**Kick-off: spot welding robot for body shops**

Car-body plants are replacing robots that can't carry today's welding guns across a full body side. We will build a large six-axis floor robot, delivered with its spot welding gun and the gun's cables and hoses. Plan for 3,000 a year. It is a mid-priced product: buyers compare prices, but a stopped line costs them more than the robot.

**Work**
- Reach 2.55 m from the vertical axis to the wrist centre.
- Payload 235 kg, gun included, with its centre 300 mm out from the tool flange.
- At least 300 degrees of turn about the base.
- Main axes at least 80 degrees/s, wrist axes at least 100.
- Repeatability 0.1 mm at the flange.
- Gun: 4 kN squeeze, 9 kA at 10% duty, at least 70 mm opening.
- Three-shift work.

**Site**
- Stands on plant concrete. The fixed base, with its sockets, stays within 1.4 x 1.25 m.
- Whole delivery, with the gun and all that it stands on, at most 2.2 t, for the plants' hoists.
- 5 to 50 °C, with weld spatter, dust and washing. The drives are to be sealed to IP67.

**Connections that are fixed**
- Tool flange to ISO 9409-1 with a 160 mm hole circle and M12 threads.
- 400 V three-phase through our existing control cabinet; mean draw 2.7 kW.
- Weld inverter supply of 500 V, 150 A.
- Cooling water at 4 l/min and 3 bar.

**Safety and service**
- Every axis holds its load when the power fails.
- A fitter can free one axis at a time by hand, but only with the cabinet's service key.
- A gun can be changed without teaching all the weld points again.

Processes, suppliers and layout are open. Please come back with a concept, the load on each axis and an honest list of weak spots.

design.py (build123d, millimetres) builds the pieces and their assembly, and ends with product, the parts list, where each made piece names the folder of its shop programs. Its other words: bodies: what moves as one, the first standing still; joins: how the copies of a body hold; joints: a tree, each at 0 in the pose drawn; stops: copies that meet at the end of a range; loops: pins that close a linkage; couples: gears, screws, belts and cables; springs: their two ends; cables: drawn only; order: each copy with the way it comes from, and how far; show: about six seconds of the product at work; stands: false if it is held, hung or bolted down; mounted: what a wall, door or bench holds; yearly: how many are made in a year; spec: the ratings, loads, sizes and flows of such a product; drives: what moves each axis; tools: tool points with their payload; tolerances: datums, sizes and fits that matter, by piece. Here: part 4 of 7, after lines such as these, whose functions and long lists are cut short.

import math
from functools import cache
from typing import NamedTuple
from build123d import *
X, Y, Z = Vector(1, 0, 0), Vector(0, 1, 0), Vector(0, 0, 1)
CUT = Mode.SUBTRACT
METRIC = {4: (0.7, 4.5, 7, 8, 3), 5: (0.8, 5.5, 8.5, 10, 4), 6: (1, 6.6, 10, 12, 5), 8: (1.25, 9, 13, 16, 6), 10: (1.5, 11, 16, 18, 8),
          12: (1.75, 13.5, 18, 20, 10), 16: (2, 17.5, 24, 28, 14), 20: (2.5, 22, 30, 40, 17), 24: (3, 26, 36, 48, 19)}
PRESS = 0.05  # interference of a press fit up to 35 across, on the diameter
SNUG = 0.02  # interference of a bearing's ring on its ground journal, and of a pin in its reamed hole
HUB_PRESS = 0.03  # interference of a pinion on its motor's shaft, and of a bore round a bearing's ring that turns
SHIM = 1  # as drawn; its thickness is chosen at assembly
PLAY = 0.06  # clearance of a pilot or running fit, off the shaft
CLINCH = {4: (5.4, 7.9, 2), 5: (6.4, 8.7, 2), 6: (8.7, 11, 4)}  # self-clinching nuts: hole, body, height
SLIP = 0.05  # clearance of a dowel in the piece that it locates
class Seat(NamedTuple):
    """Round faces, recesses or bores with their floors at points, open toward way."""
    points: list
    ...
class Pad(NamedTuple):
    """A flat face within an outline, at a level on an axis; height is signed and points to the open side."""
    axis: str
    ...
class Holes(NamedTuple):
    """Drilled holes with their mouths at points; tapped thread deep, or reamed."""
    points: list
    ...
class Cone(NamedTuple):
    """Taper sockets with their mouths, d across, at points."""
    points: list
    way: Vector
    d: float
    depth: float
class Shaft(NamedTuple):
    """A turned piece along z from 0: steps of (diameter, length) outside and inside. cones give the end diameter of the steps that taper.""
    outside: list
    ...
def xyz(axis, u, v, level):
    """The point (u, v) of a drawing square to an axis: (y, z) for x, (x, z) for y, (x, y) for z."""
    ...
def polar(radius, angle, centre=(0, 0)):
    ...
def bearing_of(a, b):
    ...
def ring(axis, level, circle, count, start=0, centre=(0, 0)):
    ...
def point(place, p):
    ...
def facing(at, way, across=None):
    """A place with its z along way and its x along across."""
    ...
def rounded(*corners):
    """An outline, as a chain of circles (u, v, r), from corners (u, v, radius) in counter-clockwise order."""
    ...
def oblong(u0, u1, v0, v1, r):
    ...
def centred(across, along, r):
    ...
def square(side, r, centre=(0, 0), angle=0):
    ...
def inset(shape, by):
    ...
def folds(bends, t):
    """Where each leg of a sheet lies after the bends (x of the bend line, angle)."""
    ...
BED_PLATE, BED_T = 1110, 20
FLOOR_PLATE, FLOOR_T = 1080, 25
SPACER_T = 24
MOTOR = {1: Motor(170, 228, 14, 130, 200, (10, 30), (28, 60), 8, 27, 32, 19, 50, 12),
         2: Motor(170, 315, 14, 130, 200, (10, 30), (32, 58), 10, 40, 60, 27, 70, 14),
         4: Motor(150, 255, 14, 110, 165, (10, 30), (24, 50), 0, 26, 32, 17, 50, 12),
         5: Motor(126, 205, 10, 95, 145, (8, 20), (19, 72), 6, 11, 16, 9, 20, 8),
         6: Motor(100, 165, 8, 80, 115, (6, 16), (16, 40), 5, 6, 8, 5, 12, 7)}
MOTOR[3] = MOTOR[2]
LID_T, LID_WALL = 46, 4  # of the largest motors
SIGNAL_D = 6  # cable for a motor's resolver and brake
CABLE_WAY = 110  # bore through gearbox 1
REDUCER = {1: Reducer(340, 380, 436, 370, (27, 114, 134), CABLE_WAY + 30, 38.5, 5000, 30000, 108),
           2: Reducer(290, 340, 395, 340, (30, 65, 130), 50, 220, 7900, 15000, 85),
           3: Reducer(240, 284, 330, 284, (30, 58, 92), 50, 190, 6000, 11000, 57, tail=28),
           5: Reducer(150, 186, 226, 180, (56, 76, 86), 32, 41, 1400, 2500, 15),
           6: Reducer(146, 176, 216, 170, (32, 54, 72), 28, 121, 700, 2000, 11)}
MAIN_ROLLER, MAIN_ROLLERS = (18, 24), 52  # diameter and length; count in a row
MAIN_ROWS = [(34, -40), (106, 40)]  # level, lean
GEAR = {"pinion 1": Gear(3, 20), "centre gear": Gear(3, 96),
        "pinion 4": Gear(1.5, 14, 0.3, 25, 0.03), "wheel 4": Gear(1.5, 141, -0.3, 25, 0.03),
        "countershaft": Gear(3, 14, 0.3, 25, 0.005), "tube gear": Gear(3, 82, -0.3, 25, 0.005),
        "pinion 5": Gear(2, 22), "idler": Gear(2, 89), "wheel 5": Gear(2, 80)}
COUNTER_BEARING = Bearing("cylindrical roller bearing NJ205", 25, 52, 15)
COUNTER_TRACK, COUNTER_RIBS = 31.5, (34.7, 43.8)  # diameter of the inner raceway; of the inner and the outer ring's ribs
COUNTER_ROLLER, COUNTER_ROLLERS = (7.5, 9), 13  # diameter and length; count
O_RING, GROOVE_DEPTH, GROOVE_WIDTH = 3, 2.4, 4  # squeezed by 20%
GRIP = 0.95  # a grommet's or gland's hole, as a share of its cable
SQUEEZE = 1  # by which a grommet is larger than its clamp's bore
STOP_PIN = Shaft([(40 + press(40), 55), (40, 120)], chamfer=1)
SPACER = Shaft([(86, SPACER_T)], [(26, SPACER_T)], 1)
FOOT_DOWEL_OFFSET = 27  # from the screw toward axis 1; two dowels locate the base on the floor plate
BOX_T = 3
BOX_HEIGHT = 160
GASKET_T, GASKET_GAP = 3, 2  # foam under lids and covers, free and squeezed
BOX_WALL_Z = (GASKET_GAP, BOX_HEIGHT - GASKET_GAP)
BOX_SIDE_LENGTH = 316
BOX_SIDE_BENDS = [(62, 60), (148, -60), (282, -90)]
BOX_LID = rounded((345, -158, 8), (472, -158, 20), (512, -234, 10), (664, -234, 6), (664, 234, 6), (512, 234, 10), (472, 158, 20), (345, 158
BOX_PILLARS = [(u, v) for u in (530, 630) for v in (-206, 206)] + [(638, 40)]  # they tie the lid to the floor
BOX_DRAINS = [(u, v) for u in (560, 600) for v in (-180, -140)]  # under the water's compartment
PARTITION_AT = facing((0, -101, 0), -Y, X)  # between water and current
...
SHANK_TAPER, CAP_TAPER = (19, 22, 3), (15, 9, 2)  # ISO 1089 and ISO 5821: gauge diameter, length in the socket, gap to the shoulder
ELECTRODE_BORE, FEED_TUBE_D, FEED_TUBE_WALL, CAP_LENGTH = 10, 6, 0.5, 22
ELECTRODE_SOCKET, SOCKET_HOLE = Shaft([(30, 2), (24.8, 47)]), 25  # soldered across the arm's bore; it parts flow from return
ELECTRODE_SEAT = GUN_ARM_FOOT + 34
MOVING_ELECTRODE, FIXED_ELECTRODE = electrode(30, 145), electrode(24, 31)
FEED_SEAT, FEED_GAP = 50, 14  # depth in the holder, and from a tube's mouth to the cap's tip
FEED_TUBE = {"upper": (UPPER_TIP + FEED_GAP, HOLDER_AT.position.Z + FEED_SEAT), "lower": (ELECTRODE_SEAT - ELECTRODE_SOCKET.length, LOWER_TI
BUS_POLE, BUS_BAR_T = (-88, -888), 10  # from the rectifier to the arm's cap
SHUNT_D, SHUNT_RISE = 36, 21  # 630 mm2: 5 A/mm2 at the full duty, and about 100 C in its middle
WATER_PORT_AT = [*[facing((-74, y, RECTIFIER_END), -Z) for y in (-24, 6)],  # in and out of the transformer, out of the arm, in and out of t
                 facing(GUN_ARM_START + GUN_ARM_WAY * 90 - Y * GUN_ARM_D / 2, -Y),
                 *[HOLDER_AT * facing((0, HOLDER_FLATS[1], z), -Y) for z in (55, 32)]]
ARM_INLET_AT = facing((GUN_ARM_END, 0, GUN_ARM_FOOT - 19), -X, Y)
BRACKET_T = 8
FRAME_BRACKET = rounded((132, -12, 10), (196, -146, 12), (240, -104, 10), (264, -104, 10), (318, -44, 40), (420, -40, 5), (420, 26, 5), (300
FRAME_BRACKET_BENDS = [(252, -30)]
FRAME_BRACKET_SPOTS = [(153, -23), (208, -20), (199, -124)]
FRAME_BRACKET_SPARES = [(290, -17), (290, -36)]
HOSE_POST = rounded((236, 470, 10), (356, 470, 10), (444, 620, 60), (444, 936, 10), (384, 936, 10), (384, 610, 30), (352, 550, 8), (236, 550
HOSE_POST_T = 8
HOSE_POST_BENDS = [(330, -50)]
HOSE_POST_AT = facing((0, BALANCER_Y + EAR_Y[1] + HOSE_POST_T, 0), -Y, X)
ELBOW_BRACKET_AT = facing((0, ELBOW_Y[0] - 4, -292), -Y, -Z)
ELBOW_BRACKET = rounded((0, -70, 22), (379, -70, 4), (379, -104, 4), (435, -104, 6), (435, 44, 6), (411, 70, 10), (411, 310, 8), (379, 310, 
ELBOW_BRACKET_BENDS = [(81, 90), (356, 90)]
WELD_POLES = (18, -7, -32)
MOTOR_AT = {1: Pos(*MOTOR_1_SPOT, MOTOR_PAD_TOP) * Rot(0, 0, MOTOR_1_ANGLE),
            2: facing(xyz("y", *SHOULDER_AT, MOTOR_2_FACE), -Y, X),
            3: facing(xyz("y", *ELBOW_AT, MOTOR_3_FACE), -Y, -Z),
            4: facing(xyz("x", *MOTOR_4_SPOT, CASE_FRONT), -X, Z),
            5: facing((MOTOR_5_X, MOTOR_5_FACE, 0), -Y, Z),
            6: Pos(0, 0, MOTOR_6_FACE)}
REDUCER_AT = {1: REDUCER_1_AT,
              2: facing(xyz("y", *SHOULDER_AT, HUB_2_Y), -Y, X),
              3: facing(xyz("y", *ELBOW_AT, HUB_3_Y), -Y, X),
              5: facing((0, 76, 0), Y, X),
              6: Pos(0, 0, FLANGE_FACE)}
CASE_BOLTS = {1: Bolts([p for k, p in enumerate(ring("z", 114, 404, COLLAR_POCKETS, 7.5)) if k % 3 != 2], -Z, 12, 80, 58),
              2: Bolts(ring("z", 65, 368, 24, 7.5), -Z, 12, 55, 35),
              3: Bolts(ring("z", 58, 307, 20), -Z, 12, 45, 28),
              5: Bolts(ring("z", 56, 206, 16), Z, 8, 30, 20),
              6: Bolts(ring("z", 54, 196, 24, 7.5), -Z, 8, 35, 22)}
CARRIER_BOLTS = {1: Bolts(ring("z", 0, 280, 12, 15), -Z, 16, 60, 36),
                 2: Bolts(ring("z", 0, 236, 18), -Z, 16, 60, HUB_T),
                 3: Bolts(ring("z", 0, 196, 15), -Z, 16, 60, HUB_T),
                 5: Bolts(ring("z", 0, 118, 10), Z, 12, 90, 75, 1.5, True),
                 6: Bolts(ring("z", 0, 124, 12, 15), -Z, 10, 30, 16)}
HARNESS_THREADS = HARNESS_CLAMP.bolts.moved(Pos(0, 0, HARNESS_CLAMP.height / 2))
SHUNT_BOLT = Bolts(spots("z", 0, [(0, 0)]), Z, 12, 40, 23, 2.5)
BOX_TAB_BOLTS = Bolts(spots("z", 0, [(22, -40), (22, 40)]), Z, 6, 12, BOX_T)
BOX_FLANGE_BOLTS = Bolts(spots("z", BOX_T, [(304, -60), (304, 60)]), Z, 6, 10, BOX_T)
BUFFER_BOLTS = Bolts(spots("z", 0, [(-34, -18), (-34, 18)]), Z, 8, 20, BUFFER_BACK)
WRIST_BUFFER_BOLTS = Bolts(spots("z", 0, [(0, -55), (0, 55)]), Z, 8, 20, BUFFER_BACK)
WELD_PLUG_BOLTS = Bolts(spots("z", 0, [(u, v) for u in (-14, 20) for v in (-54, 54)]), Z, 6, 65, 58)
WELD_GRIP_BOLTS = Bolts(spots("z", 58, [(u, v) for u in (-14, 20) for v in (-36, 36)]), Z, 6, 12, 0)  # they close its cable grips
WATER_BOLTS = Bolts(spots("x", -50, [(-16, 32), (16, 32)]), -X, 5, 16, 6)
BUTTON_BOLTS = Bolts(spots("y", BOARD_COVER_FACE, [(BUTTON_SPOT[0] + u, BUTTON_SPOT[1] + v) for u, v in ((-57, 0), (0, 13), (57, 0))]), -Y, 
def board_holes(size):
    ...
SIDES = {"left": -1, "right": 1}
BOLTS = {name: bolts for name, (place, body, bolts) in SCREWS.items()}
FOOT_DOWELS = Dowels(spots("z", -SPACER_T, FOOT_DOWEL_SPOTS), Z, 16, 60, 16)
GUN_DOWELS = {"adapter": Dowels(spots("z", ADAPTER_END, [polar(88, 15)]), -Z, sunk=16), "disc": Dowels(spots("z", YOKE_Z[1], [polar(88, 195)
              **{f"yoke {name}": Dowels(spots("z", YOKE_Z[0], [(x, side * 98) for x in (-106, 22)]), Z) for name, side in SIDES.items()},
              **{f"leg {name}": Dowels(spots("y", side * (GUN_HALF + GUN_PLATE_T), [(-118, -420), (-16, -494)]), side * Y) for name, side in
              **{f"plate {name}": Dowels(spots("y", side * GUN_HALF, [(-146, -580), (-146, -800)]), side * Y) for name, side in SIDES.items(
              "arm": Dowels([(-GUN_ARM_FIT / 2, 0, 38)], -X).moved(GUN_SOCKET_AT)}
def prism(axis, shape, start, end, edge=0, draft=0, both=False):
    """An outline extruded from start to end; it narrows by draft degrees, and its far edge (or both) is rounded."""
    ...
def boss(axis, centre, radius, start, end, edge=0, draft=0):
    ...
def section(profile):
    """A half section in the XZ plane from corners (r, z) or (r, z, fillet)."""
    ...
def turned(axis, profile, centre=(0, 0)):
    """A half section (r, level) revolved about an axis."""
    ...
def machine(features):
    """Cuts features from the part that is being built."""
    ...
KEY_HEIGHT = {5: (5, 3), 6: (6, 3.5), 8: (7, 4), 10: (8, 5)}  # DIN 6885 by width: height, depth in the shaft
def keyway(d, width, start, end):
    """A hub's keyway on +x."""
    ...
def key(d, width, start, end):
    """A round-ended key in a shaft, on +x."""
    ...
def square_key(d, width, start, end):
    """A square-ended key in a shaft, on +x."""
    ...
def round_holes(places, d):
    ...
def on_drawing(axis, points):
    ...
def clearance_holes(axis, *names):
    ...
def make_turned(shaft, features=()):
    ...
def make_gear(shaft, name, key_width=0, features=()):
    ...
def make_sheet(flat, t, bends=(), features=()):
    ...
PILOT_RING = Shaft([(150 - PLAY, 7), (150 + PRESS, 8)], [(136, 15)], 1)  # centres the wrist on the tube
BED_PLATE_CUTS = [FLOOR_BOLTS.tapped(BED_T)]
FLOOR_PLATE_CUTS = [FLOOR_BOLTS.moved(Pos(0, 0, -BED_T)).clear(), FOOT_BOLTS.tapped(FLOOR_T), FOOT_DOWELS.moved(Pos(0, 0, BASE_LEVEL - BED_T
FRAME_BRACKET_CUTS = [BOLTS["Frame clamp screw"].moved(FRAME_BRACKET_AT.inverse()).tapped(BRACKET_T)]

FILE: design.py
HOSE_POST_CUTS = [BOLTS["Post clamp screw"].moved(HOSE_POST_AT.inverse()).tapped(HOSE_POST_T)]
ELBOW_BRACKET_CUTS = [BOLTS[name].moved(ELBOW_BRACKET_AT.inverse()).tapped(BRACKET_T) for name in ("Weld plug screw", "Signal plug screw")]
BALANCER_COVER_AT = facing((BARREL_END, 0, 0), X, Y)

BALANCER_COVER_CUTS = [BOLTS["Balancer cover screw"].moved(BALANCER_COVER_AT.inverse()).clear(),
                       BOLTS["Balancer lid screw"].moved(BALANCER_COVER_AT.inverse()).tapped(BALANCER_COVER_T),
                       Holes(ring("z", BALANCER_COVER_T, JACK_CIRCLE, 2), Z, 16, BALANCER_COVER_T + 8, BALANCER_COVER_T + 4, 2),
                       Seat([(0, 0, -0.5)], Z, 100, BALANCER_COVER_T + 0.5, 92, 1)]
GUN_PLATE_AT = [facing((0, y, 0), -Y, X) for y in (-GUN_HALF, GUN_HALF + GUN_PLATE_T)]
GUN_PLATE_CUTS = [BOLTS[name].moved(GUN_PLATE_AT[0].inverse()).tapped(GUN_PLATE_T) for name in ("Gun leg left screw", "Signal box screw")]
GUN_PLATE_CUTS += [BOLTS[name].moved(GUN_PLATE_AT[0].inverse()).clear() for name in ("Gun plate left screw", "Transformer left screw")]
GUN_PLATE_CUTS += [GUN_DOWELS["leg left"].moved(GUN_PLATE_AT[0].inverse()).tight(), GUN_DOWELS["plate left"].moved(GUN_PLATE_AT[0].inverse()).slip()]
GUN_LEG_AT = [facing((0, y, 0), -Y, X) for y in (-GUN_HALF - GUN_PLATE_T, GUN_HALF + GUN_PLATE_T + GUN_LEG_T)]
GUN_LEG_CUTS = [BOLTS["Gun leg left screw"].moved(GUN_LEG_AT[0].inverse()).clear(),
                BOLTS["Gun leg screw"]._replace(points=BOLTS["Gun leg screw"].points[::2]).moved(GUN_LEG_AT[0].inverse()).tapped(),
                GUN_DOWELS["yoke left"].moved(GUN_LEG_AT[0].inverse()).tight(), GUN_DOWELS["leg left"].moved(GUN_LEG_AT[0].inverse()).slip(GUN_LEG_T)]
GUN_LEG_PADS = [Pad("z", flute, face - way * FLUTE_DEPTH, way * FLUTE_DEPTH) for face, way in ((GUN_LEG_T, 1), (0, -1)) for flute in GUN_LEG_FLUTES]
POINTER_CUTS = [POINTER_PINS.moved(POINTER_AT.inverse()).slip()]
CABLE_BRACKET_CUTS = [BOLTS["Bracket saddle screw"].moved(CABLE_BRACKET_AT.inverse()).tapped(CABLE_BRACKET_T),
                      BOLTS["Cable bracket screw"].moved(CABLE_BRACKET_AT.inverse()).clear()]


def bed_plate_flat():
    return [square(BED_PLATE, 12)]


def floor_plate_flat():
    return [square(FLOOR_PLATE, 12)]


def box_side_flat():
    return [oblong(0, BOX_SIDE_LENGTH, *[z - BOX_HEIGHT / 2 for z in BOX_WALL_Z], 2), *round_holes(BOX_TAB_BOLTS.points, 7), *round_holes(BOX_FLANGE_BOLTS.points, CLINCH[6][0])]


def connector_plate_flat():
    windows = [[(y + u, BOX_HEIGHT / 2 + v, r + 1) for u, v, r in centred(*socket.insert, 3)] for socket, y in SOCKETS.values()]
    nuts = [hole for name, (socket, y) in SOCKETS.items() for hole in round_holes(on_drawing("x", socket.bolts.moved(SOCKET_AT[name]).points), CLINCH[socket.screw][0])]
    return [CONNECTOR_PLATE, *windows, *round_holes(on_drawing("x", BOLTS["Connector plate screw"].points + BOLTS["Partition screw"].points), 7.5),
            *nuts, *round_holes(on_drawing("x", [place.position for place in UNION_AT]), UNION_NUT[0] + 0.5)]


def box_lid_flat():
    return [BOX_LID, *clearance_holes("z", "Box lid screw", "Pillar top screw")]


def box_floor_flat():
    return [*box_lid_flat(), *round_holes(BOX_DRAINS, 10)]


def box_gasket_flat():
    return [BOX_LID, *clearance_holes("z", "Box lid screw"), *round_holes(BOX_PILLARS + BOX_DRAINS, 13)]


def partition_flat():
    flange = PARTITION_AT * folds(PARTITION_BENDS, BOX_T)[1]
    return [PARTITION, *round_holes(BOLTS["Partition screw"].moved(flange.inverse()).points, CLINCH[6][0])]


def button_slot(size):
    (x, z), (length, width) = BUTTON_SPOT, size
    return [(x + way * (length - width) / 2, z, width / 2) for way in (-1, 1)]


def board_cover_flat():
    return [BOARD_BOX, button_slot(BUTTON_SLOT), *clearance_holes("y", "Board cover screw"), *round_holes(on_drawing("y", BUTTON_BOLTS.points), CLINCH[5][0])]


def board_gasket_flat():
    return [BOARD_BOX, inset(BOARD_BOX, 22), *clearance_holes("y", "Board cover screw")]


def tilt_gasket_flat():
    return [TILT_CAP, TILT_ROOM, *clearance_holes("z", "Tilt cap screw")]


def membrane_flat():
    return [button_slot(BUTTON_GUARD), *clearance_holes("y", "Button guard screw")]


def bus_bar_flat():
    near, far = on_drawing("y", BOLTS["Gun arm pole screw"].points)
    return [[(*BUS_POLE, 22), (*near, 16), (*far, 16)], *clearance_holes("y", "Bus bar screw", "Gun arm pole screw")]


def button_guard_flat():
    return [button_slot(BUTTON_GUARD), button_slot(BUTTON_SLOT), *clearance_holes("y", "Button guard screw")]


def frame_bracket_flat():
    return [FRAME_BRACKET, *round_holes(FRAME_BRACKET_SPOTS, METRIC[10][1]), *round_holes(FRAME_BRACKET_SPARES, 9)]


def hose_post_flat():
    return [HOSE_POST, *clearance_holes("y", "Hose post screw")]


def elbow_bracket_flat():
    return [ELBOW_BRACKET, *round_holes(BOLTS["Elbow bracket screw"].moved(ELBOW_BRACKET_AT.inverse()).points, METRIC[10][1])]


def balancer_cover_flat():
    return [BALANCER_FLANGE, [(0, 0, 48)]]


def gun_plate_flat():
    return [GUN_PLATE, [GUN_PLATE_HOLE], *round_holes(GUN_PLATE_GRID, 12)]


def gun_leg_flat():
    return [GUN_LEG, GUN_LEG_WINDOW]


# ================================================================ turned pieces, gears and springs
CENTRE_GEAR_AT = Pos(0, 0, GEAR_1_LEVEL) * Rot(0, 0, MOTOR_1_ANGLE + 180 / GEAR["centre gear"].teeth)
CENTRE_BOLTS = BOLTS["Centre gear screw"].moved(CENTRE_GEAR_AT.inverse())
CENTRE_GEAR_CUTS = [CENTRE_BOLTS.sunk(10), CENTRE_BOLTS.clear()]


def on_x(spot, x, angle=0):
    """A place on an axis along x, with its own x at an angle from y."""
    return facing(xyz("x", *spot, x), X, xyz("x", *polar(1, angle), 0))


def on_y(spot, y, angle=0, way=1):
    return facing(xyz("y", *spot, y), way * Y, xyz("y", *polar(1, angle), 0))


def tooth_toward(name, angle):
    return angle + 180 / GEAR[name].teeth


MESH_4 = bearing_of(COUNTER_SPOT, MOTOR_4_SPOT)
COUNTER_TURN = tooth_toward("countershaft", COUNTER_ANGLE + 180)
PINION_4_TURN = tooth_toward("pinion 4", MESH_4 + 180) - (COUNTER_TURN - MESH_4) * GEAR["wheel 4"].teeth / GEAR["pinion 4"].teeth
TUBE_GEAR_AT = on_x((0, 0), CASE_FLOOR + SHIM, COUNTER_ANGLE)
TUBE_GEAR_BOLTS = BOLTS["Tube gear screw"].moved(TUBE_GEAR_AT.inverse())
TUBE_GEAR_CUTS = [TUBE_GEAR_BOLTS.clear(), TUBE_GEAR_PINS.moved(TUBE_GEAR_AT.inverse()).drilled(-1)]
COUNTER_KEY = (35, 10, 77.5, 99.5)  # shaft, width, from, to
COUNTERSHAFT_CUTS = [Pad("x", [(0, COUNTER_KEY[2] + 5, 5), (0, COUNTER_KEY[3] - 5, 5)], COUNTER_KEY[0] / 2 - KEY_HEIGHT[10][1], 6)]
ECCENTRIC_CUTS = [Seat([(THROW, 0, ECCENTRIC_STEM + ECCENTRIC_FLOOR)], Z, COUNTER_BEARING.outside, ECCENTRIC.outside[-1][1], lead=0.5),
                  Seat([(THROW, 0, ECCENTRIC_STEM + ECCENTRIC_FLOOR - 2)], Z, 44, 2),
                  *[Pad("z", oblong(-18, 18, *span, 7), 5, -6) for span in ((-21, -5.5), (5.5, 21))]]  # flats, along the throw
PINION_4_AT = on_x(MOTOR_4_SPOT, PINION_4_X, PINION_4_TURN)
PINION_4_CUTS = [Seat([(0, 0, 40)], -Z, MOTOR[4].shaft[0] - HUB_PRESS, 40, lead=0.5), Holes([(20, 0, PINION_4_PIN)], X, 6 - SNUG, 42, ream=True),
                 Holes([(0, 0, PINION_4.length)], Z, 8.5, PINION_4.length - 39)]  # the last one passes the stud that draws it on
ROD_CUTS = [Holes([(0, 0, ROD.length)], Z, *ROD_BORE), Holes([(0, 0, ROD.length)], Z, *ROD_BUSH, ream=True),
            Holes([(25, 0, ROD.length - 70)], X, 4, 16)]  # the last one vents the bore
EYE_PIN_AT = on_y(CRANK_SPOT, BALANCER_Y - 68)
TRUNNION_SHAFT_AT = [on_y(BALANCER_PIVOT, BALANCER_Y + side * TRUNNION_END, way=side) for side in SIDES.values()]
# The threads in these three take a puller
EYE_PIN_CUTS = [Holes([(0, 0, EYE_PIN.length)], Z, 16, 30, 26, 2), BOLTS["Eye pin screw"].moved(EYE_PIN_AT.inverse()).clear()]
TRUNNION_SHAFT_CUTS = [Holes([(0, 0, TRUNNION_SHAFT.length)], Z, 20, 36, 30, 2.5), BOLTS["Trunnion left screw"].moved(TRUNNION_SHAFT_AT[0].inverse()).clear()]
TRUNNION_CUTS = [Holes(ring("z", TRUNNION.length, 57, 4, 45), Z, 6, 18, 15, 1)]
SPACER_CUTS = [Holes([(FOOT_DOWEL_OFFSET, 0, SPACER_T)], Z, FOOT_DOWELS.d + 1.5, SPACER_T + 1)]
BALANCER_LID_AT = on_x((0, 0), BARREL_END + BALANCER_COVER_T - 12)
BALANCER_LID_CUTS = [Seat([(0, 0, 22)], -Z, 20, 22, lead=1), BOLTS["Balancer lid screw"].moved(BALANCER_LID_AT.inverse()).clear_from_joint()]
TOOL_FLANGE_CUTS = [BOLTS["Gearbox 6 carrier screw"].sunk(12), BOLTS["Gearbox 6 carrier screw"].clear(),
                    Holes(ring("z", 0, FLANGE_CIRCLE, 12)[1:], -Z, 12, 34, 22, 1.75), Holes(ring("z", 0, FLANGE_CIRCLE, 1), -Z, 12, 16, ream=True),
                    Holes([FLANGE_OIL_PORT.position], -Z, 20, 26, 23, 1.5), Holes([(0, -100, 20)], -Y, 3, 1)]  # the last one is the zero mark
ADAPTER_AT, DISC_AT = Pos(0, 0, ADAPTER_END - 6), Pos(0, 0, -ADAPTER_LENGTH - 6)
ADAPTER_BOLTS = BOLTS["Adapter screw"].moved(ADAPTER_AT.inverse())
ADAPTER_CUTS = [ADAPTER_BOLTS.sunk(-ADAPTER_END - ADAPTER_BOLTS.grip), BOLTS["Yoke screw"].moved(ADAPTER_AT.inverse()).tapped(), ADAPTER_BOLTS.clear_from_joint(),
                Holes(ring("z", 6 - ADAPTER_END, FLANGE_CIRCLE, 1), Z, 12 - SNUG, 16, ream=True), GUN_DOWELS["adapter"].moved(ADAPTER_AT.inverse()).tight(),
                Pad("x", oblong(-45, 45, 56, 126, 11), -87, -6)]
DISC_CUTS = [BOLTS["Yoke screw"].moved(DISC_AT.inverse()).clear_from_joint()._replace(depth=DISC_T + 1),
             *[GUN_DOWELS[name].moved(DISC_AT.inverse()).slip(DISC_T) for name in ("adapter", "disc")]]
# Water enters under the electrode's socket, runs up the feed tube to the cap, and comes back round the tube and along the arm's bore
GUN_ARM_CUTS = [Holes([(ELECTRODE_X, 0, ELECTRODE_SEAT)], Z, SOCKET_HOLE, ELECTRODE_SOCKET.length + 8),
                Holes([ARM_INLET_AT.position], -X, 10, 38, 13, 1), Holes([WATER_PORT_AT[2].position], -Y, 10, 26, 13, 1), GUN_DOWELS["arm"].tight()]
SHANK_SEAT = [Holes([(0, 0, 0)], -Z, 15, 38), Cone([(0, 0, 0)], -Z, SHANK_TAPER[0], SHANK_TAPER[1] + 4)]
FEED_TUBE_HOLE = Holes([(0, 0, 0)], -Z, FEED_TUBE_D - PRESS, FEED_SEAT + 5, ream=True)
ELECTRODE_SOCKET_CUTS = [FEED_TUBE_HOLE, Holes([(SOCKET_HOLE / 2, 0, ELECTRODE_SEAT - GUN_ARM_FOOT)], X, 8, SOCKET_HOLE + 1)]
# Water enters at the upper port, runs down the feed tube to the cap, and comes back round the tube to the lower port
HOLDER_CUTS = [Pad("x", oblong(-30, 30, 60, 104, 11), HOLDER_FLATS[0], -8), Pad("y", oblong(-30, 30, 22, 66, 11), HOLDER_FLATS[1], -6),
               BOLTS["Holder shunt screw"].moved(HOLDER_AT.inverse()).tapped(), Holes([(HOLDER_AT.inverse() * place).position for place in WATER_PORT_AT[3:]], -Y, 10, 19, 11.5, 1),
               FEED_TUBE_HOLE, Holes([(-13, 0, HOLDER_PIN_Z - HOLDER_AT.position.Z)], -X, 10 - PRESS, 27, ream=True)]
INSULATOR_CUTS = [Holes([(-15, 0, HOLDER_PIN_Z - RAM_END + INSULATOR.outside[0][1])], -X, 10.2, 31)]


def spanner_flats(shank):
    (_, start), (d, _) = shank.outside[:2]
    return [Pad("x", oblong(-24, 24, start + 6, start + 22, 7), side * (d / 2 - 2), side * 3) for side in (1, -1)]


def make_spring(name):
    wire_d, outside, coils = SPRING[name]
    with BuildPart() as spring:
        with BuildSketch():
            Circle(outside / 2)
            Circle(outside / 2 - wire_d, mode=CUT)
        extrude(amount=SPRING_LENGTH[name])
    return spring.part


def gun_arm_path():
    start = (GUN_ARM_START.X, GUN_ARM_START.Z)
    with BuildLine() as path:
        leg = PolarLine(start, GUN_ARM_FEEDS[0], GUN_ARM_LEAN - 90)
        for angle, feed in zip((GUN_ARM_LEAN, 90), GUN_ARM_FEEDS[1:]):
            bend = JernArc(leg @ 1, leg % 1, GUN_ARM_BEND, -angle)
            leg = Line(bend @ 1, bend @ 1 + (bend % 1) * feed)
    return Plane.XZ * path.wire()


def make_gun_arm():
    path = gun_arm_path()
    with BuildPart() as arm:
        with BuildSketch(Plane(GUN_SOCKET_AT)):
            Circle(GUN_ARM_FIT / 2)
            Circle(GUN_ARM_D / 2 - GUN_ARM_WALL, mode=CUT)
        sweep(path=path)
        machine(GUN_ARM_CUTS)
    return arm.part


def make_bed_plate():
    return make_sheet(bed_plate_flat(), BED_T, features=BED_PLATE_CUTS)


def make_floor_plate():
    return make_sheet(floor_plate_flat(), FLOOR_T, features=FLOOR_PLATE_CUTS)


def make_box_side():
    return make_sheet(box_side_flat(), BOX_T, BOX_SIDE_BENDS)


def make_connector_plate():
    return make_sheet(connector_plate_flat(), BOX_T)


def make_box_lid():
    return make_sheet(box_lid_flat(), BOX_T)


def make_box_floor():
    return make_sheet(box_floor_flat(), BOX_T)


def make_box_gasket():
    return make_sheet(box_gasket_flat(), GASKET_T)


def make_partition():
    return make_sheet(partition_flat(), BOX_T, PARTITION_BENDS)


def make_cable_bracket():
    return make_sheet([CABLE_BRACKET], CABLE_BRACKET_T, features=CABLE_BRACKET_CUTS)


def make_pointer():
    return make_sheet([POINTER], POINTER_T, features=POINTER_CUTS)


def make_board_cover():
    return make_sheet(board_cover_flat(), BOARD_COVER_T)


def make_board_gasket():
    return make_sheet(board_gasket_flat(), GASKET_T)


def make_tilt_gasket():
    return make_sheet(tilt_gasket_flat(), TILT_GASKET_T)


def make_membrane():
    return make_sheet(membrane_flat(), MEMBRANE_T)


def make_bus_bar():
    return make_sheet(bus_bar_flat(), BUS_BAR_T)


def make_button_guard():
    return make_sheet(button_guard_flat(), BOARD_COVER_T)


def make_frame_bracket():
    return make_sheet(frame_bracket_flat(), BRACKET_T, FRAME_BRACKET_BENDS, FRAME_BRACKET_CUTS)


def make_hose_post():
    return make_sheet(hose_post_flat(), HOSE_POST_T, HOSE_POST_BENDS, HOSE_POST_CUTS)


def make_elbow_bracket():
    return make_sheet(elbow_bracket_flat(), BRACKET_T, ELBOW_BRACKET_BENDS, ELBOW_BRACKET_CUTS)


def make_balancer_cover():
    return make_sheet(balancer_cover_flat(), BALANCER_COVER_T, features=BALANCER_COVER_CUTS)


def make_gun_plate():
    return make_sheet(gun_plate_flat(), GUN_PLATE_T, features=GUN_PLATE_CUTS)


def make_gun_leg():
    return make_sheet(gun_leg_flat(), GUN_LEG_T, features=GUN_LEG_PADS + GUN_LEG_CUTS)


def make_foot_spacer():
    return make_turned(SPACER, SPACER_CUTS)


def make_stop_pin():
    return make_turned(STOP_PIN)


def make_cable_tube():
    return make_turned(CABLE_TUBE)


def make_trunnion_shaft():
    return make_turned(TRUNNION_SHAFT, TRUNNION_SHAFT_CUTS)


def make_ear_cap():
    return make_turned(EAR_CAP)


def make_eye_pin():
    return make_turned(EYE_PIN, EYE_PIN_CUTS)


def make_eye_spacer():
    return make_turned(EYE_SPACER)


def make_piston():
    return make_turned(PISTON)


def make_cable_liner():
    return make_turned(CABLE_LINER)


def make_eccentric():
    return make_turned(ECCENTRIC, ECCENTRIC_CUTS)


def make_guide_rod():
    return make_turned(GUIDE_ROD)


def make_sleeve():
    return make_turned(SLEEVE)


def make_pilot_ring():
    return make_turned(PILOT_RING)


def make_idler_axle():
    return make_turned(IDLER_AXLE)


def make_trunnion():
    return make_turned(TRUNNION, TRUNNION_CUTS)


def make_stop_post():
    return make_turned(STOP_POST)


def make_insulator():
    return make_turned(INSULATOR, INSULATOR_CUTS)


def make_electrode_holder():
    return make_turned(HOLDER, SHANK_SEAT + HOLDER_CUTS)


def make_electrode_socket():
    return make_turned(ELECTRODE_SOCKET, SHANK_SEAT + ELECTRODE_SOCKET_CUTS)


def make_holder_pin():
    return make_turned(HOLDER_PIN)


def make_disc():
    return make_turned(DISC, DISC_CUTS)


def make_screw_bush():
    return make_turned(SCREW_BUSH, [SCREW_BUSH_HOLE])


def make_feed_tube(name):
    start, end = FEED_TUBE[name]
    return make_ring(FEED_TUBE_D, FEED_TUBE_D - 2 * FEED_TUBE_WALL, end - start)


def make_moving_electrode():
    return make_turned(MOVING_ELECTRODE, [Holes([(0, 0, 0)], -Z, ELECTRODE_BORE, MOVING_ELECTRODE.length + 1), *spanner_flats(MOVING_ELECTRODE)])


def make_fixed_electrode():
    return make_turned(FIXED_ELECTRODE, [Holes([(0, 0, 0)], -Z, ELECTRODE_BORE, FIXED_ELECTRODE.length + 1), *spanner_flats(FIXED_ELECTRODE)])


def make_arm_plug():
    return make_turned(ARM_PLUG)


def make_rod():
    return make_turned(ROD, ROD_CUTS)


def make_balancer_lid():
    return make_turned(BALANCER_LID, BALANCER_LID_CUTS)


def make_tool_flange():
    return make_turned(TOOL_FLANGE, TOOL_FLANGE_CUTS)


def make_adapter():
    return make_turned(ADAPTER, ADAPTER_CUTS)


def make_centre_gear():
    return make_gear(CENTRE_GEAR, "centre gear", features=CENTRE_GEAR_CUTS)


def make_tube_gear():
    return make_gear(TUBE_GEAR, "tube gear", features=TUBE_GEAR_CUTS)


def make_countershaft():
    return make_gear(COUNTERSHAFT, "countershaft", features=COUNTERSHAFT_CUTS)


def make_pinion_4():
    return make_gear(PINION_4, "pinion 4", features=PINION_4_CUTS)


def make_pinion_1():
    return make_gear(PINION_1, "pinion 1", MOTOR[1].key)


def make_wheel_4():
    return make_gear(WHEEL_4, "wheel 4", COUNTER_KEY[1])


def make_pinion_5():
    return make_gear(PINION_5, "pinion 5", MOTOR[5].key)


def make_idler():
    return make_gear(IDLER, "idler")


def make_wheel_5():
    return make_gear(WHEEL_5, "wheel 5", WHEEL_5_KEY)


def make_outer_spring():
    return make_spring("outer")


def make_middle_spring():
    return make_spring("middle")


def make_inner_spring():
    return make_spring("inner")


# ================================================================ bought units
def tube(outside, inside, start, end):
    return turned("z", [(inside / 2, start), (outside / 2, start), (outside / 2, end), (inside / 2, end)])


def plain_holes(bolts, depth):
    return [facing(p, bolts.way) * tube(bolts.d, 0, -depth, 0) for p in bolts.points]


def hexagon(across_flats, start, end):
    corners = [xyz("z", *polar(across_flats / math.sqrt(3), 60 * k), start) for k in range(6)]
    return Solid.extrude(Face(Wire.make_polygon(corners)), (0, 0, end - start))


@cache
def make_screw(d, length, washer=0, sealing=False):
    pitch, hole, head, sink, socket = METRIC[d]
    top, tip = washer + d, washer - length
    rim = head / 2 + 0.5 if sealing else 1.25 * d if washer > d / 3 else 0.92 * d
    seat = [(rim, 0), (rim, washer)] if washer else []
    with BuildPart() as screw:
        revolve(section([(0, tip), (d / 2 - 0.6, tip), (d / 2, tip + 0.6), (d / 2, 0), *seat, (head / 2, washer), (head / 2, top - d / 10), (head / 2 - d / 10, top), (0, top)]), Axis.Z)
        add(hexagon(socket, top - 0.55 * d, top), mode=CUT)
    return screw.part


PILOT_LENGTH = 9
PLUG_END = 0.42  # from a motor's axis to the back of its plug, as a share of its side


def lid_flat(motor):
    """Half the width of the lid's four straight sides."""
    return min(motor.side * 0.24, 0.63 * motor.circle - motor.side / 2)


def octagon(motor):
    half, flat = motor.side / 2, lid_flat(motor)
    return rounded(*[(*polar(math.hypot(half, flat), 90 * k + way * math.degrees(math.atan2(flat, half))), 6) for k in range(4) for way in (-1, 1)])


def brake_span(motor):
    end = motor.length - motor.lid
    return end - motor.side / 4, end


@cache
def make_motor_stator(motor):
    half, (brake, end) = motor.side / 2, brake_span(motor)
    flute = [(1, 0.54), (0.88, 0.57), (0.72, 0.66), (0.66, 0.72), (0.57, 0.88), (0.54, 1)]
    fluted = rounded(*[(*polar(half * math.hypot(*p), 90 * k + bearing_of((0, 0), p)), 2) for k in range(4) for p in flute])
    with BuildPart() as stator:
        add(prism("z", square(motor.side, motor.side / 10), 0, motor.flange))
        add(prism("z", fluted, motor.flange, end, edge=1))
        add(turned("z", [(0, 0), (motor.pilot / 2 - 0.02, 0), (motor.pilot / 2 - 0.02, 1 - PILOT_LENGTH), (motor.pilot / 2 - 1, -PILOT_LENGTH), (0, -PILOT_LENGTH)]))
        add(tube(motor.pilot, motor.pilot - 2 * GROOVE_DEPTH, -2 - GROOVE_WIDTH, -2), mode=CUT)
        add([tube(motor.shaft[0] + 4.06, 0, -PILOT_LENGTH, end), tube(motor.side * 0.58 + 2, 0, 24, brake - 14), tube(motor.side * 0.8, 0, brake, end)], mode=CUT)
        add([boss("z", tuple(p)[:2], METRIC[motor.screw[0]][1] / 2, 0, motor.flange) for p in motor.bolts(Location()).points], mode=CUT)
        add(plain_holes(motor.lid_bolts, 13), mode=CUT)
    return stator.part


@cache
def make_motor_rotor(motor):
    (d, length), (brake, end) = motor.shaft, brake_span(motor)
    with BuildPart() as rotor:
        add(turned("z", [(0, -length), (d / 2 - 1, -length), (d / 2, 1 - length), (d / 2, -PILOT_LENGTH), (d / 2 + 2, -PILOT_LENGTH), (d / 2 + 2, end + 16), (0, end + 16)]))
        add(tube(motor.side * 0.58, 0, 24.1, brake - 14.1))
        if motor.key:
            add(key(d, motor.key, 3 - length, 3 + 3.6 * motor.key - length))
        else:
            add(boss("x", (0, CASE_FRONT - PINION_4_X - PINION_4_PIN), 3, -d, d), mode=CUT)
    return rotor.part

def plug_body(motor, grow=0):
    """The plug under a motor's lid, in line with its two glands; a cut corner keys it."""
    s, (x, y, z) = motor.side, (gland(motor, 0) + gland(motor, 1)) / 2
    corners = [(-0.17, -0.07), (0.17, -0.07), (0.17, 0.07), (-0.14, 0.07), (-0.17, 0.04)]
    return prism("y", inset(rounded(*[(x + u * s, z + v * s, 1) for u, v in corners]), -grow), -0.27 * s, -PLUG_END * s)


@cache
def make_motor_plug(motor):
    with BuildPart() as plug:
        add(plug_body(motor, SNUG))
    return plug.part


@cache
def make_motor_brake(motor):
    start, end = brake_span(motor)
    with BuildPart() as brake:
        add(tube(motor.side * 0.8, motor.shaft[0] + 4.4, start, end))
        add([tube(motor.side, motor.side * 0.62, start + z, start + z + 1.5) for z in (5, 11)], mode=CUT)
        plug = plug_body(motor).bounding_box()
        add(prism("z", oblong(plug.min.X - 2, plug.max.X + 2, -0.32 * motor.side, -0.25 * motor.side, 1), end, plug.max.Z + 2))  # socket
        add(plug_body(motor), mode=CUT)
    return brake.part


@cache
def make_motor_resolver(motor):
    end = brake_span(motor)[1]
    with BuildPart() as resolver:
        add(tube(motor.shaft[0] + 32, motor.shaft[0] + 4.6, end, end + 16))
    return resolver.part


def gland(motor, k, out=0):
    """The mouth of the power (0) or resolver (1) gland."""
    stub = 22 if motor.side > 130 else 3
    x = lid_flat(motor) - 8 - motor.cable / 2 - k * 0.21 * motor.side
    return Vector(x, -motor.side / 2 - stub - out, (brake_span(motor)[1] + motor.length) / 2 - 1)


def gland_notch(motor, grow, outer, inner):
    """The notch in a lid's wall, open to its rim; outer and inner are measured inward from the wall's face."""
    half, top = lid_flat(motor) - 5 + grow, gland(motor, 0).Z + 0.07 * motor.side + grow
    start = brake_span(motor)[1]
    return Solid.make_box(2 * half, inner - outer, top - start, Plane((-half, outer - motor.side / 2, start)))


@cache
def make_motor_gland(motor):
    """A grooved block with both glands. It stays on the harness with the plug, and the lid's notch comes down over it."""
    with BuildPart() as block:
        add([gland_notch(motor, 2, -2, 0), gland_notch(motor, 0.4, 0, LID_WALL), gland_notch(motor, 2, LID_WALL, LID_WALL + 2)])
        for k, (across_flats, d) in enumerate(((motor.side * 0.17, motor.cable), (motor.side * 0.13, SIGNAL_D))):
            mouth = gland(motor, k)
            add(facing(mouth, Y, X) * hexagon(across_flats, 0, -mouth.Y - motor.side / 2))
            add(boss("y", (mouth.X, mouth.Z), GRIP * d / 2, mouth.Y, 0), mode=CUT)
    return block.part


@cache
def make_motor_lid(motor):
    start = brake_span(motor)[1]
    with BuildPart() as lid:
        add(prism("z", octagon(motor), start, motor.length, edge=4))
        add([prism("z", inset(octagon(motor), LID_WALL), start, motor.length - LID_WALL), gland_notch(motor, 0, -1, LID_WALL + 1)], mode=CUT)
        add([boss("z", (p.X, p.Y), 0.04 * motor.side + 2, start, motor.length - LID_WALL) for p in motor.lid_bolts.points])
        machine([motor.lid_bolts.clear(), motor.lid_bolts.sunk(10)])
    return lid.part


def make_o_ring(bore):
    with BuildPart() as seal:
        Torus((bore + O_RING) / 2, O_RING / 2)
    return seal.part


def case_groove(n):
    """Diameter and level of the O-ring's groove in the pilot by which a reducer sits in its housing."""
    reducer = REDUCER[n]
    pilot, level = (reducer.nose, reducer.levels[0] - 7) if n == 5 else (reducer.spigot, reducer.levels[1] + 7)
    return pilot - 2 * GROOVE_DEPTH, level


def face_groove(n):
    """Middle and mean diameter of the O-ring's groove in a carrier's face: inside the screws, or round gearbox 1's drain hole."""
    return (DRAIN_SPOT, 20) if n == 1 else ((0, 0), 2 * round(CARRIER_BOLTS[n].points[0].length - CARRIER_BOLTS[n].d))


def disc_span(reducer):
    """Where the two cycloid discs lie."""
    middle = reducer.levels[2] * 0.52
    return middle - reducer.levels[2] / 7, middle + reducer.levels[2] / 7


MAIN_ROLLER_AT = [Pos(REDUCER[1].carrier / 2, 0, level) * Rot(0, lean, 0) for level, lean in MAIN_ROWS]


def make_reducer_case(n):
    reducer, bolts = REDUCER[n], CASE_BOLTS[n]
    (low, high, end), (first, last) = reducer.levels, disc_span(reducer)
    bore, nose, flange, spigot = reducer.carrier / 2 + 0.02, reducer.nose / 2 - 0.02, reducer.flange / 2, reducer.spigot / 2 - 0.02
    with BuildPart() as case:
        add(turned("z", [(bore, 8), (nose - 1, 8), (nose, 9), (nose, low), (flange, low), (flange, high), (spigot, high), (spigot, end - 1), (spigot - 1, end), (bore, end),
                         (bore, last + 0.05), (bore + 7, last + 0.05), (bore + 7, first - 0.05), (bore, first - 0.05)]))
        add([boss("z", tuple(p)[:2], METRIC[bolts.d][1] / 2, low, high) for p in bolts.points], mode=CUT)
        floor, level = case_groove(n)
        add(tube(floor + 2 * O_RING, floor, level - GROOVE_WIDTH / 2, level + GROOVE_WIDTH / 2), mode=CUT)
        if n == 6:
            add(prism("y", oblong(-40, 40, 0, end, 2), POINTER_AT.position.Y, -flange - 1), mode=CUT)
            dowel = tuple(point(REDUCER_AT[n].inverse(), CASE_DOWEL.points[0]))[:2]
            slot = [(*polar(out, bearing_of((0, 0), dowel), dowel), (CASE_DOWEL.d + SLIP) / 2) for out in (-0.5, 0.5)]  # radial, so that the pilot alone centres the case
            add(prism("z", slot, high, high - CASE_DOWEL.slip().depth), mode=CUT)
            machine([POINTER_PINS.moved(REDUCER_AT[n].inverse()).tight()])
        if n == 1:
            for place in MAIN_ROLLER_AT:
                revolve(place * Face.make_rect(MAIN_ROLLER[0] + PLAY, MAIN_ROLLER[1] + 0.5, Plane.XZ), Axis.Z, mode=CUT)
            with PolarLocations(0, COLLAR_POCKETS, 7.5):
                add(prism("z", oblong(nose + 1, flange + 20, -11, 11, 9), low - 1, low + POCKET_DEPTH), mode=CUT)
    return case.part


def make_reducer_carrier(n):
    reducer, bolts = REDUCER[n], CARRIER_BOLTS[n]
    end, (first, last), r = reducer.levels[2] + reducer.tail, disc_span(reducer), reducer.carrier / 2 - 0.02
    middle = (first + last) / 2
    with BuildPart() as carrier:
        add(turned("z", [(0, 0), (r - 1, 0), (r, 1), (r, first), (r + 6.5, first), (r + 6.5, middle - 1), (r * 0.6, middle - 1), (r * 0.6, middle + 1), (r + 6.5, middle + 1),
                         (r + 6.5, last), (r, last), (r, end), (0, end)]))
        add([tube(reducer.input + PLAY, 0, 58 if n == 1 else 0, end), tube(reducer.input + 10, 0, last + 3.9, last + 12.1)], mode=CUT)
        spot, mean = face_groove(n)
        add(Pos(spot) * tube(mean + GROOVE_WIDTH, mean - GROOVE_WIDTH, 0, GROOVE_DEPTH), mode=CUT)
        if n == 1:
            add([tube(CABLE_WAY, 0, 0, 58), boss("z", spot, 5, 0, end)], mode=CUT)
            roller = tube(MAIN_ROLLER[0], 0, -MAIN_ROLLER[1] / 2, MAIN_ROLLER[1] / 2)
            add([Rot(0, 0, 360 * k / MAIN_ROLLERS) * place * roller for place in MAIN_ROLLER_AT for k in range(MAIN_ROLLERS)])
        else:
            room = mean / 2 - GROOVE_WIDTH
            sun = reducer.input / 4
            add(tube(2 * room, 0, 0, 18), mode=CUT)
            add([boss("z", polar((room + sun) / 2, 120 * k), (room - sun) / 2 - 1, 6, 16) for k in range(3)])  # crank gears
            add([boss("z", polar((room + sun) / 2, 120 * k), room / 7, 3, 19) for k in range(3)])  # crankshafts
        if n == 5:
            machine([bolts.clear(), bolts.sunk(end - bolts.grip)])
        else:
            add(plain_holes(bolts, bolts.tapped().thread), mode=CUT)
    return carrier.part


INPUT_1_BOLTS = BOLTS["Centre gear screw"].moved(REDUCER_1_AT.inverse())


def make_reducer_input(n):
    reducer, motor = REDUCER[n], MOTOR[n]
    last = disc_span(reducer)[1]
    with BuildPart() as shaft:
        add(tube(reducer.input + 9, 0, last + 4, last + 12))
        if n == 1:
            seat = INPUT_1_BOLTS.points[0].Z
            add([tube(reducer.input, 0, 59, seat), tube(CABLE_WAY + 70, 0, seat - 20, seat), tube(CABLE_WAY + 20 - PLAY, 0, seat, seat + 24)])
            add([tube(CABLE_WAY + 4, 0, 50, seat + 30), *plain_holes(INPUT_1_BOLTS, 14)], mode=CUT)
        elif n == 5:
            seat = GEAR_5_Y - REDUCER_AT[5].position.Y
            add([tube(reducer.input / 2, 0, 6, 20), tube(reducer.input, 0, 20, seat), square_key(25, WHEEL_5_KEY, seat, seat + WHEEL_5.length)])
            add(Pos(0, 0, seat) * make_turned(Shaft([(25 - PLAY / 3, WHEEL_5.length), *CIRCLIP_END], chamfer=0.6)))
        else:
            flange = REDUCER_AT[n].inverse() * MOTOR_AT[n]
            face = flange.position.Z
            top, tip = face - PILOT_LENGTH - 2, face - motor.shaft[1] - 1
            add([tube(reducer.input / 2, 0, 6, 20), tube(reducer.input, 0, 20, top)])
            add([tube(motor.shaft[0] + 0.02, 0, tip, top), flange * keyway(motor.shaft[0], motor.key, tip - face, 0)], mode=CUT)
    return shaft.part


def raceway(bearing):
    """Pitch radius, roller radius and lean of the rollers."""
    return (bearing.bore + bearing.outside) / 4, (bearing.outside - bearing.bore) / 9.5, 9 if "taper" in bearing.name else 0


def make_outer_ring(bearing):
    pitch, roller, lean = raceway(bearing)
    w, flare = bearing.width, bearing.width / 2 * math.tan(math.radians(lean))
    track, rim = pitch + roller / math.cos(math.radians(lean)) + 0.03, bearing.outside / 2
    half, rib = (0.87 * roller if "ball" in bearing.name else 0.33 * w) + 0.05, track - roller / 2
    inside = [(track + flare, w), (track - flare, 0)] if lean else [(rib, w), (rib, w / 2 + half), (track, w / 2 + half), (track, w / 2 - half), (rib, w / 2 - half), (rib, 0)]
    with BuildPart() as outer:
        revolve(section([(rim - 0.5, 0), (rim, 0.5), (rim, w - 0.5), (rim - 0.5, w), *inside]), Axis.Z)
    return outer.part


def make_inner_ring(bearing):
    pitch, roller, lean = raceway(bearing)
    w, flare, bore = bearing.width, bearing.width / 2 * math.tan(math.radians(lean)), bearing.bore / 2
    track = pitch - roller / 2
    with BuildPart() as inner:
        revolve(section([(bore, 0.5), (bore + 0.5, 0), (track - flare, 0), (track + flare, w), (bore + 0.5, w), (bore, w - 0.5)]), Axis.Z)
        with PolarLocations(pitch, min(int(2.4 * pitch / roller), 20)):
            with Locations((0, 0, w / 2)):
                if "ball" in bearing.name:
                    Sphere(roller)
                else:
                    Cylinder(roller, 0.66 * w, rotation=(0, lean, 0))
    return inner.part


def make_counter_outer_ring():
    """A ribbed outer ring with its caged rollers."""
    (d, length), w, rim = COUNTER_ROLLER, COUNTER_BEARING.width, COUNTER_BEARING.outside / 2
    track, rib, near, far = COUNTER_TRACK / 2 + d, COUNTER_RIBS[1] / 2, (w - length) / 2, (w + length) / 2
    with BuildPart() as outer:
        revolve(section([(rim - 0.5, 0), (rim, 0.5), (rim, w - 0.5), (rim - 0.5, w), (rib, w), (rib, far), (track, far), (track, near), (rib, near), (rib, 0)]), Axis.Z)
        with PolarLocations(track - d / 2 + 0.02, COUNTER_ROLLERS):
            with Locations((0, 0, w / 2)):
                Cylinder(d / 2, length)
    return outer.part


def make_counter_inner_ring():
    """Its rib lies toward the gears, and the rollers run up its other end."""
    w, rib = COUNTER_BEARING.width, (COUNTER_BEARING.width - COUNTER_ROLLER[1]) / 2 - 0.05
    return make_turned(Shaft([(COUNTER_TRACK, w - rib), (COUNTER_RIBS[0], rib)], [(COUNTER_BEARING.bore, w)], 0.6))


def make_needle_bearing(bearing):
    """An outer ring with its caged needles."""
    w, bore, rim = bearing.width, bearing.bore / 2 + 0.02, bearing.outside / 2
    with BuildPart() as outer:
        revolve(section([(rim - 0.5, 0), (rim, 0.5), (rim, w - 0.5), (rim - 0.5, w), (bore + 1, w), (bore + 1, w - 2), (bore, w - 2.5), (bore, 2.5), (bore + 1, 2), (bore + 1, 0)]), Axis.Z)
    return outer.part


def make_needle_race(outside, inside, width):
    return make_turned(Shaft([(outside, width)], [(inside, width)], 1))


def make_shaft_seal(shaft, outside, width):
    lip, rim = shaft / 2, outside / 2
    with BuildPart() as seal:
        revolve(section([(lip, 2), (lip + 2, 1), (lip + 3, width - 2), (rim - 2, width - 2), (rim - 2, 0), (rim + 0.02, 0), (rim + 0.02, width), (lip + 1, width), (lip, 4)]), Axis.Z)
    return seal.part


def make_oil_plug():
    with BuildPart() as plug:
        add([tube(20, 0, -14, 0), tube(25, 0, 0, 4)])
        add(hexagon(10, -3.5, 4), mode=CUT)
    return plug.part


def make_oil_coupling():
    with BuildPart() as coupling:
        add([tube(20, 0, -14, 0), tube(27, 0, 0, 12), boss("z", (0, 0), 17, 12, 36, edge=4)])
        add(prism("z", [(0, 0, 8), (36, 0, 12), (52, 0, 12)], 30, 34))
        add(prism("z", [(36, 0, 8), (52, 0, 8)], 29, 35), mode=CUT)
    return coupling.part


def make_wrist_buffer():
    width, length, height = WRIST_BUFFER
    return make_fitting([prism("z", centred(width, WRIST_BUFFER_BACK, 5), 0, BUFFER_BACK), prism("z", centred(width, length, 5), BUFFER_BACK, height, edge=2)], WRIST_BUFFER_BOLTS)


def make_stop_buffer():
    width, length, height = BUFFER
    return make_fitting([prism("z", oblong(-46, width / 2, -length / 2, length / 2, 5), 0, BUFFER_BACK),
                         prism("z", oblong(-width / 2, width / 2, -length / 2, length / 2, 5), BUFFER_BACK, height, edge=3)], BUFFER_BOLTS)


def make_pull_dowel(d, length):
    return make_turned(Shaft([(d, length)], chamfer=d / 10), [Holes([(0, 0, length)], Z, 6, 10)])


def make_pin(d, length):
    return make_turned(Shaft([(d, length)], chamfer=d / 10))


def make_diamond_pin(dowel):
    """Its free end is relieved along x, and locates only along y."""
    d, free = dowel.d, dowel.length - dowel.sunk
    with BuildPart() as pin:
        add(Pos(0, 0, -dowel.sunk) * make_pin(d, dowel.length))
        with BuildSketch():
            Circle(d)
            Polygon((0.4 * d, 0), (0, 0.75 * d), (-0.4 * d, 0), (0, -0.75 * d), mode=CUT)
        extrude(amount=free, mode=CUT)
    return pin.part


def make_spring_pin(d, length):
    return make_turned(Shaft([(d + PRESS, length)], [(d / 2, length)], 1))


def make_nut(d, across_flats, height):
    with BuildPart() as nut:
        add(hexagon(across_flats, 0, height))
        add(tube(d, 0, 0, height), mode=CUT)
    return nut.part


def make_ring(outside, inside, length):
    with BuildPart() as part:
        add(tube(outside, inside, 0, length))
    return part.part


def make_circlip():
    """DIN 471 25 x 1.2, as it sits in its groove."""
    with BuildPart() as clip:
        with BuildSketch():
            Circle(14.7)
            with Locations((-4.2, -13.4), (4.2, -13.4)):
                Circle(2.4)
                Circle(1, mode=CUT)
            Circle(23.9 / 2, mode=CUT)
            Rectangle(4.2, 20, align=(Align.CENTER, Align.MAX), mode=CUT)
        extrude(amount=1.2)
    return clip.part


def make_set_screw(d, length):
    with BuildPart() as screw:
        add(turned("z", [(0, -length), (0.4 * d, -length), (d / 2, 0.1 * d - length), (d / 2, 0), (0, 0)]))
        add(hexagon(d / 2, -0.52 * d, 0), mode=CUT)
    return screw.part


def make_clinch_nut(d):
    hole, body, height = CLINCH[d]
    with BuildPart() as nut:
        add([tube(hole, d, -0.9, 0), tube(body, d, 0, height)])
    return nut.part


def make_earth_terminal():
    with BuildPart() as terminal:
        add([prism("z", [(0, 0, 6.5), (12, 0, 3)], 0, 2), boss("x", (0, 4), 3.75, 10, 23.5)])
        add([tube(8.4, 0, 0, 2), boss("x", (0, 4), 2.75, 12.5, 23.5)], mode=CUT)
    return terminal.part


def make_water_fitting():
    with BuildPart() as fitting:
        add([tube(10, 0, -10, 0), hexagon(16, 0, 8), tube(15, 0, 8, 22)])
        add([tube(FEED_TUBE_D, 0, -10, 6), tube(10.2, 0, 6, 22)], mode=CUT)
    return fitting.part


def make_water_elbow():
    with BuildPart() as elbow:
        add([tube(10, 0, -10, 0), hexagon(16, 0, 6), tube(15.6, 0, 6, 24), boss("x", (0, 15), 7, 0, 24)])
        add([tube(FEED_TUBE_D, 0, -10, 19), boss("x", (0, 15), 2.8, 0, 10), boss("x", (0, 15), 5.1, 9, 24)], mode=CUT)
    return elbow.part


def make_pillar():
    with BuildPart() as pillar:
        add(hexagon(10, 0, BOX_HEIGHT))
        add([tube(6, 0, z, z + 14) for z in (0, BOX_HEIGHT - 14)], mode=CUT)
    return pillar.part


def make_standoff(d, across_flats, length):
    with BuildPart() as standoff:
        add([hexagon(across_flats, 0, length), tube(d, 0, -2 * d, 0)])
        add(tube(d, 0, length - 10, length), mode=CUT)
    return standoff.part


def make_board(size):
    with BuildPart() as board:
        with BuildSketch():
            Rectangle(*size)
            with Locations(*board_holes(size)):
                Circle(2.15, mode=CUT)
        extrude(amount=BOARD_T)
    return board.part


def make_brake_board():
    return make_board(BRAKE_BOARD)


def make_measuring_board():
    return make_board(MEASURING_BOARD)


def make_fitting(bodies, bolts, rooms=()):
    """A bought fitting from its outer bodies, with the holes for its screws."""
    with BuildPart() as fitting:
        add(bodies)
        for room in rooms:
            add(room, mode=CUT)
        add([facing(p, bolts.way) * tube(METRIC[bolts.d][1], 0, 0, bolts.grip) for p in bolts.points], mode=CUT)
    return fitting.part


def make_battery():
    return make_fitting([prism("z", oblong(-52, 52, -14, 14, 5), 0, 3), prism("z", oblong(-35, 35, -20, 20, 8), 0, 38, edge=5)], BOLTS["Battery screw"].moved(BATTERY_AT.inverse()))


def make_socket(socket):
    u, v = (size / 2 for size in socket.insert)
    return make_fitting([prism("z", centred(*socket.flange, 4), 0, socket.bolts.grip), prism("z", centred(*socket.housing, 5), 0, 30), prism("z", centred(*socket.insert, 3), -SOCKET_DEPTH, 0)],
                        socket.bolts, [prism("z", rounded((-u, -v, 2), (u, -v, 2), (u, v, 2), (8 - u, v, 2), (-u, v - 8, 2)), 14, 31)])


def make_water_union():
    d, across_flats, height = UNION_NUT
    with BuildPart() as union:
        add([hexagon(across_flats, 0, UNION_HEAD), tube(d, 0, -UNION_THREAD, 0), tube(22, 0, -UNION_HOSE - 22, -UNION_THREAD)])
        add([tube(UNION_PORT[0], 0, UNION_PORT_FLOOR, UNION_HEAD), tube(12, 0, -UNION_HOSE, UNION_PORT_FLOOR), tube(HOSE_D + 0.2, 0, -UNION_HOSE - 22, -UNION_HOSE)], mode=CUT)
    return union.part


def clamp_rooms(saddle, cap):
    """The bore of a clamp, and the room of its other half."""
    length, width, height, bore, bolts = saddle
    return [boss("y", (0, height / 2), bore / 2, -width, width), prism("z", square(2 * length, 1), height / 2, -1 if cap else height + 1)]


def make_saddle(saddle, cap):
    length, width, height, bore, bolts = saddle
    half = bolts.points[1].X - bolts.d
    return make_fitting([prism("z", centred(length, width, 5), 0, bolts.grip), prism("y", oblong(-half, half, 0, height, 8), -width / 2, width / 2)], bolts, clamp_rooms(saddle, cap))


def make_harness_clamp(cap):
    length, width, height, bore, bolts = HARNESS_CLAMP
    with BuildPart() as clamp:
        add(prism("z", centred(length, width, 4), 0, height, edge=3))
        add(clamp_rooms(HARNESS_CLAMP, cap), mode=CUT)
        add(plain_holes(HARNESS_THREADS, 18) if cap else plain_holes(bolts._replace(d=METRIC[bolts.d][1]), height), mode=CUT)
    return clamp.part


def make_clamp_grommet(saddle, lines):
    """A flanged rubber core with a hole for each line (slot, diameter); the slits by which they are laid in are closed"""
    half = saddle.width / 2
    with BuildPart() as grommet:
        add([tube(saddle.bore + SQUEEZE, 0, -half, half), *[tube(saddle.bore + 4, 0, z, z + 2) for z in (-half - 2, half)]])
        add([boss("z", slot, GRIP * d / 2, -half - 2, half + 2) for slot, d in lines], mode=CUT)
    return grommet.part


def make_shunt_end():
    return make_fitting([prism("z", oblong(-16, 44, -16, 16, 3), 0, SHUNT_BOLT.grip), boss("x", (0, SHUNT_RISE), SHUNT_D / 2 + 2, 30, 56)], SHUNT_BOLT)


def make_weld_plug():
    return make_fitting([prism("z", oblong(-46, 34, -64, 64, 6), 0, 58, edge=3), prism("z", oblong(-50, 38, -26, 26, 4), 0, 62, edge=3)], WELD_PLUG_BOLTS,
                        [boss("y", (u, 30), 11.5, way * 60, way * 70) for u in WELD_POLES for way in (1, -1)] + plain_holes(WATER_BOLTS, 13) + plain_holes(WELD_GRIP_BOLTS, 15))
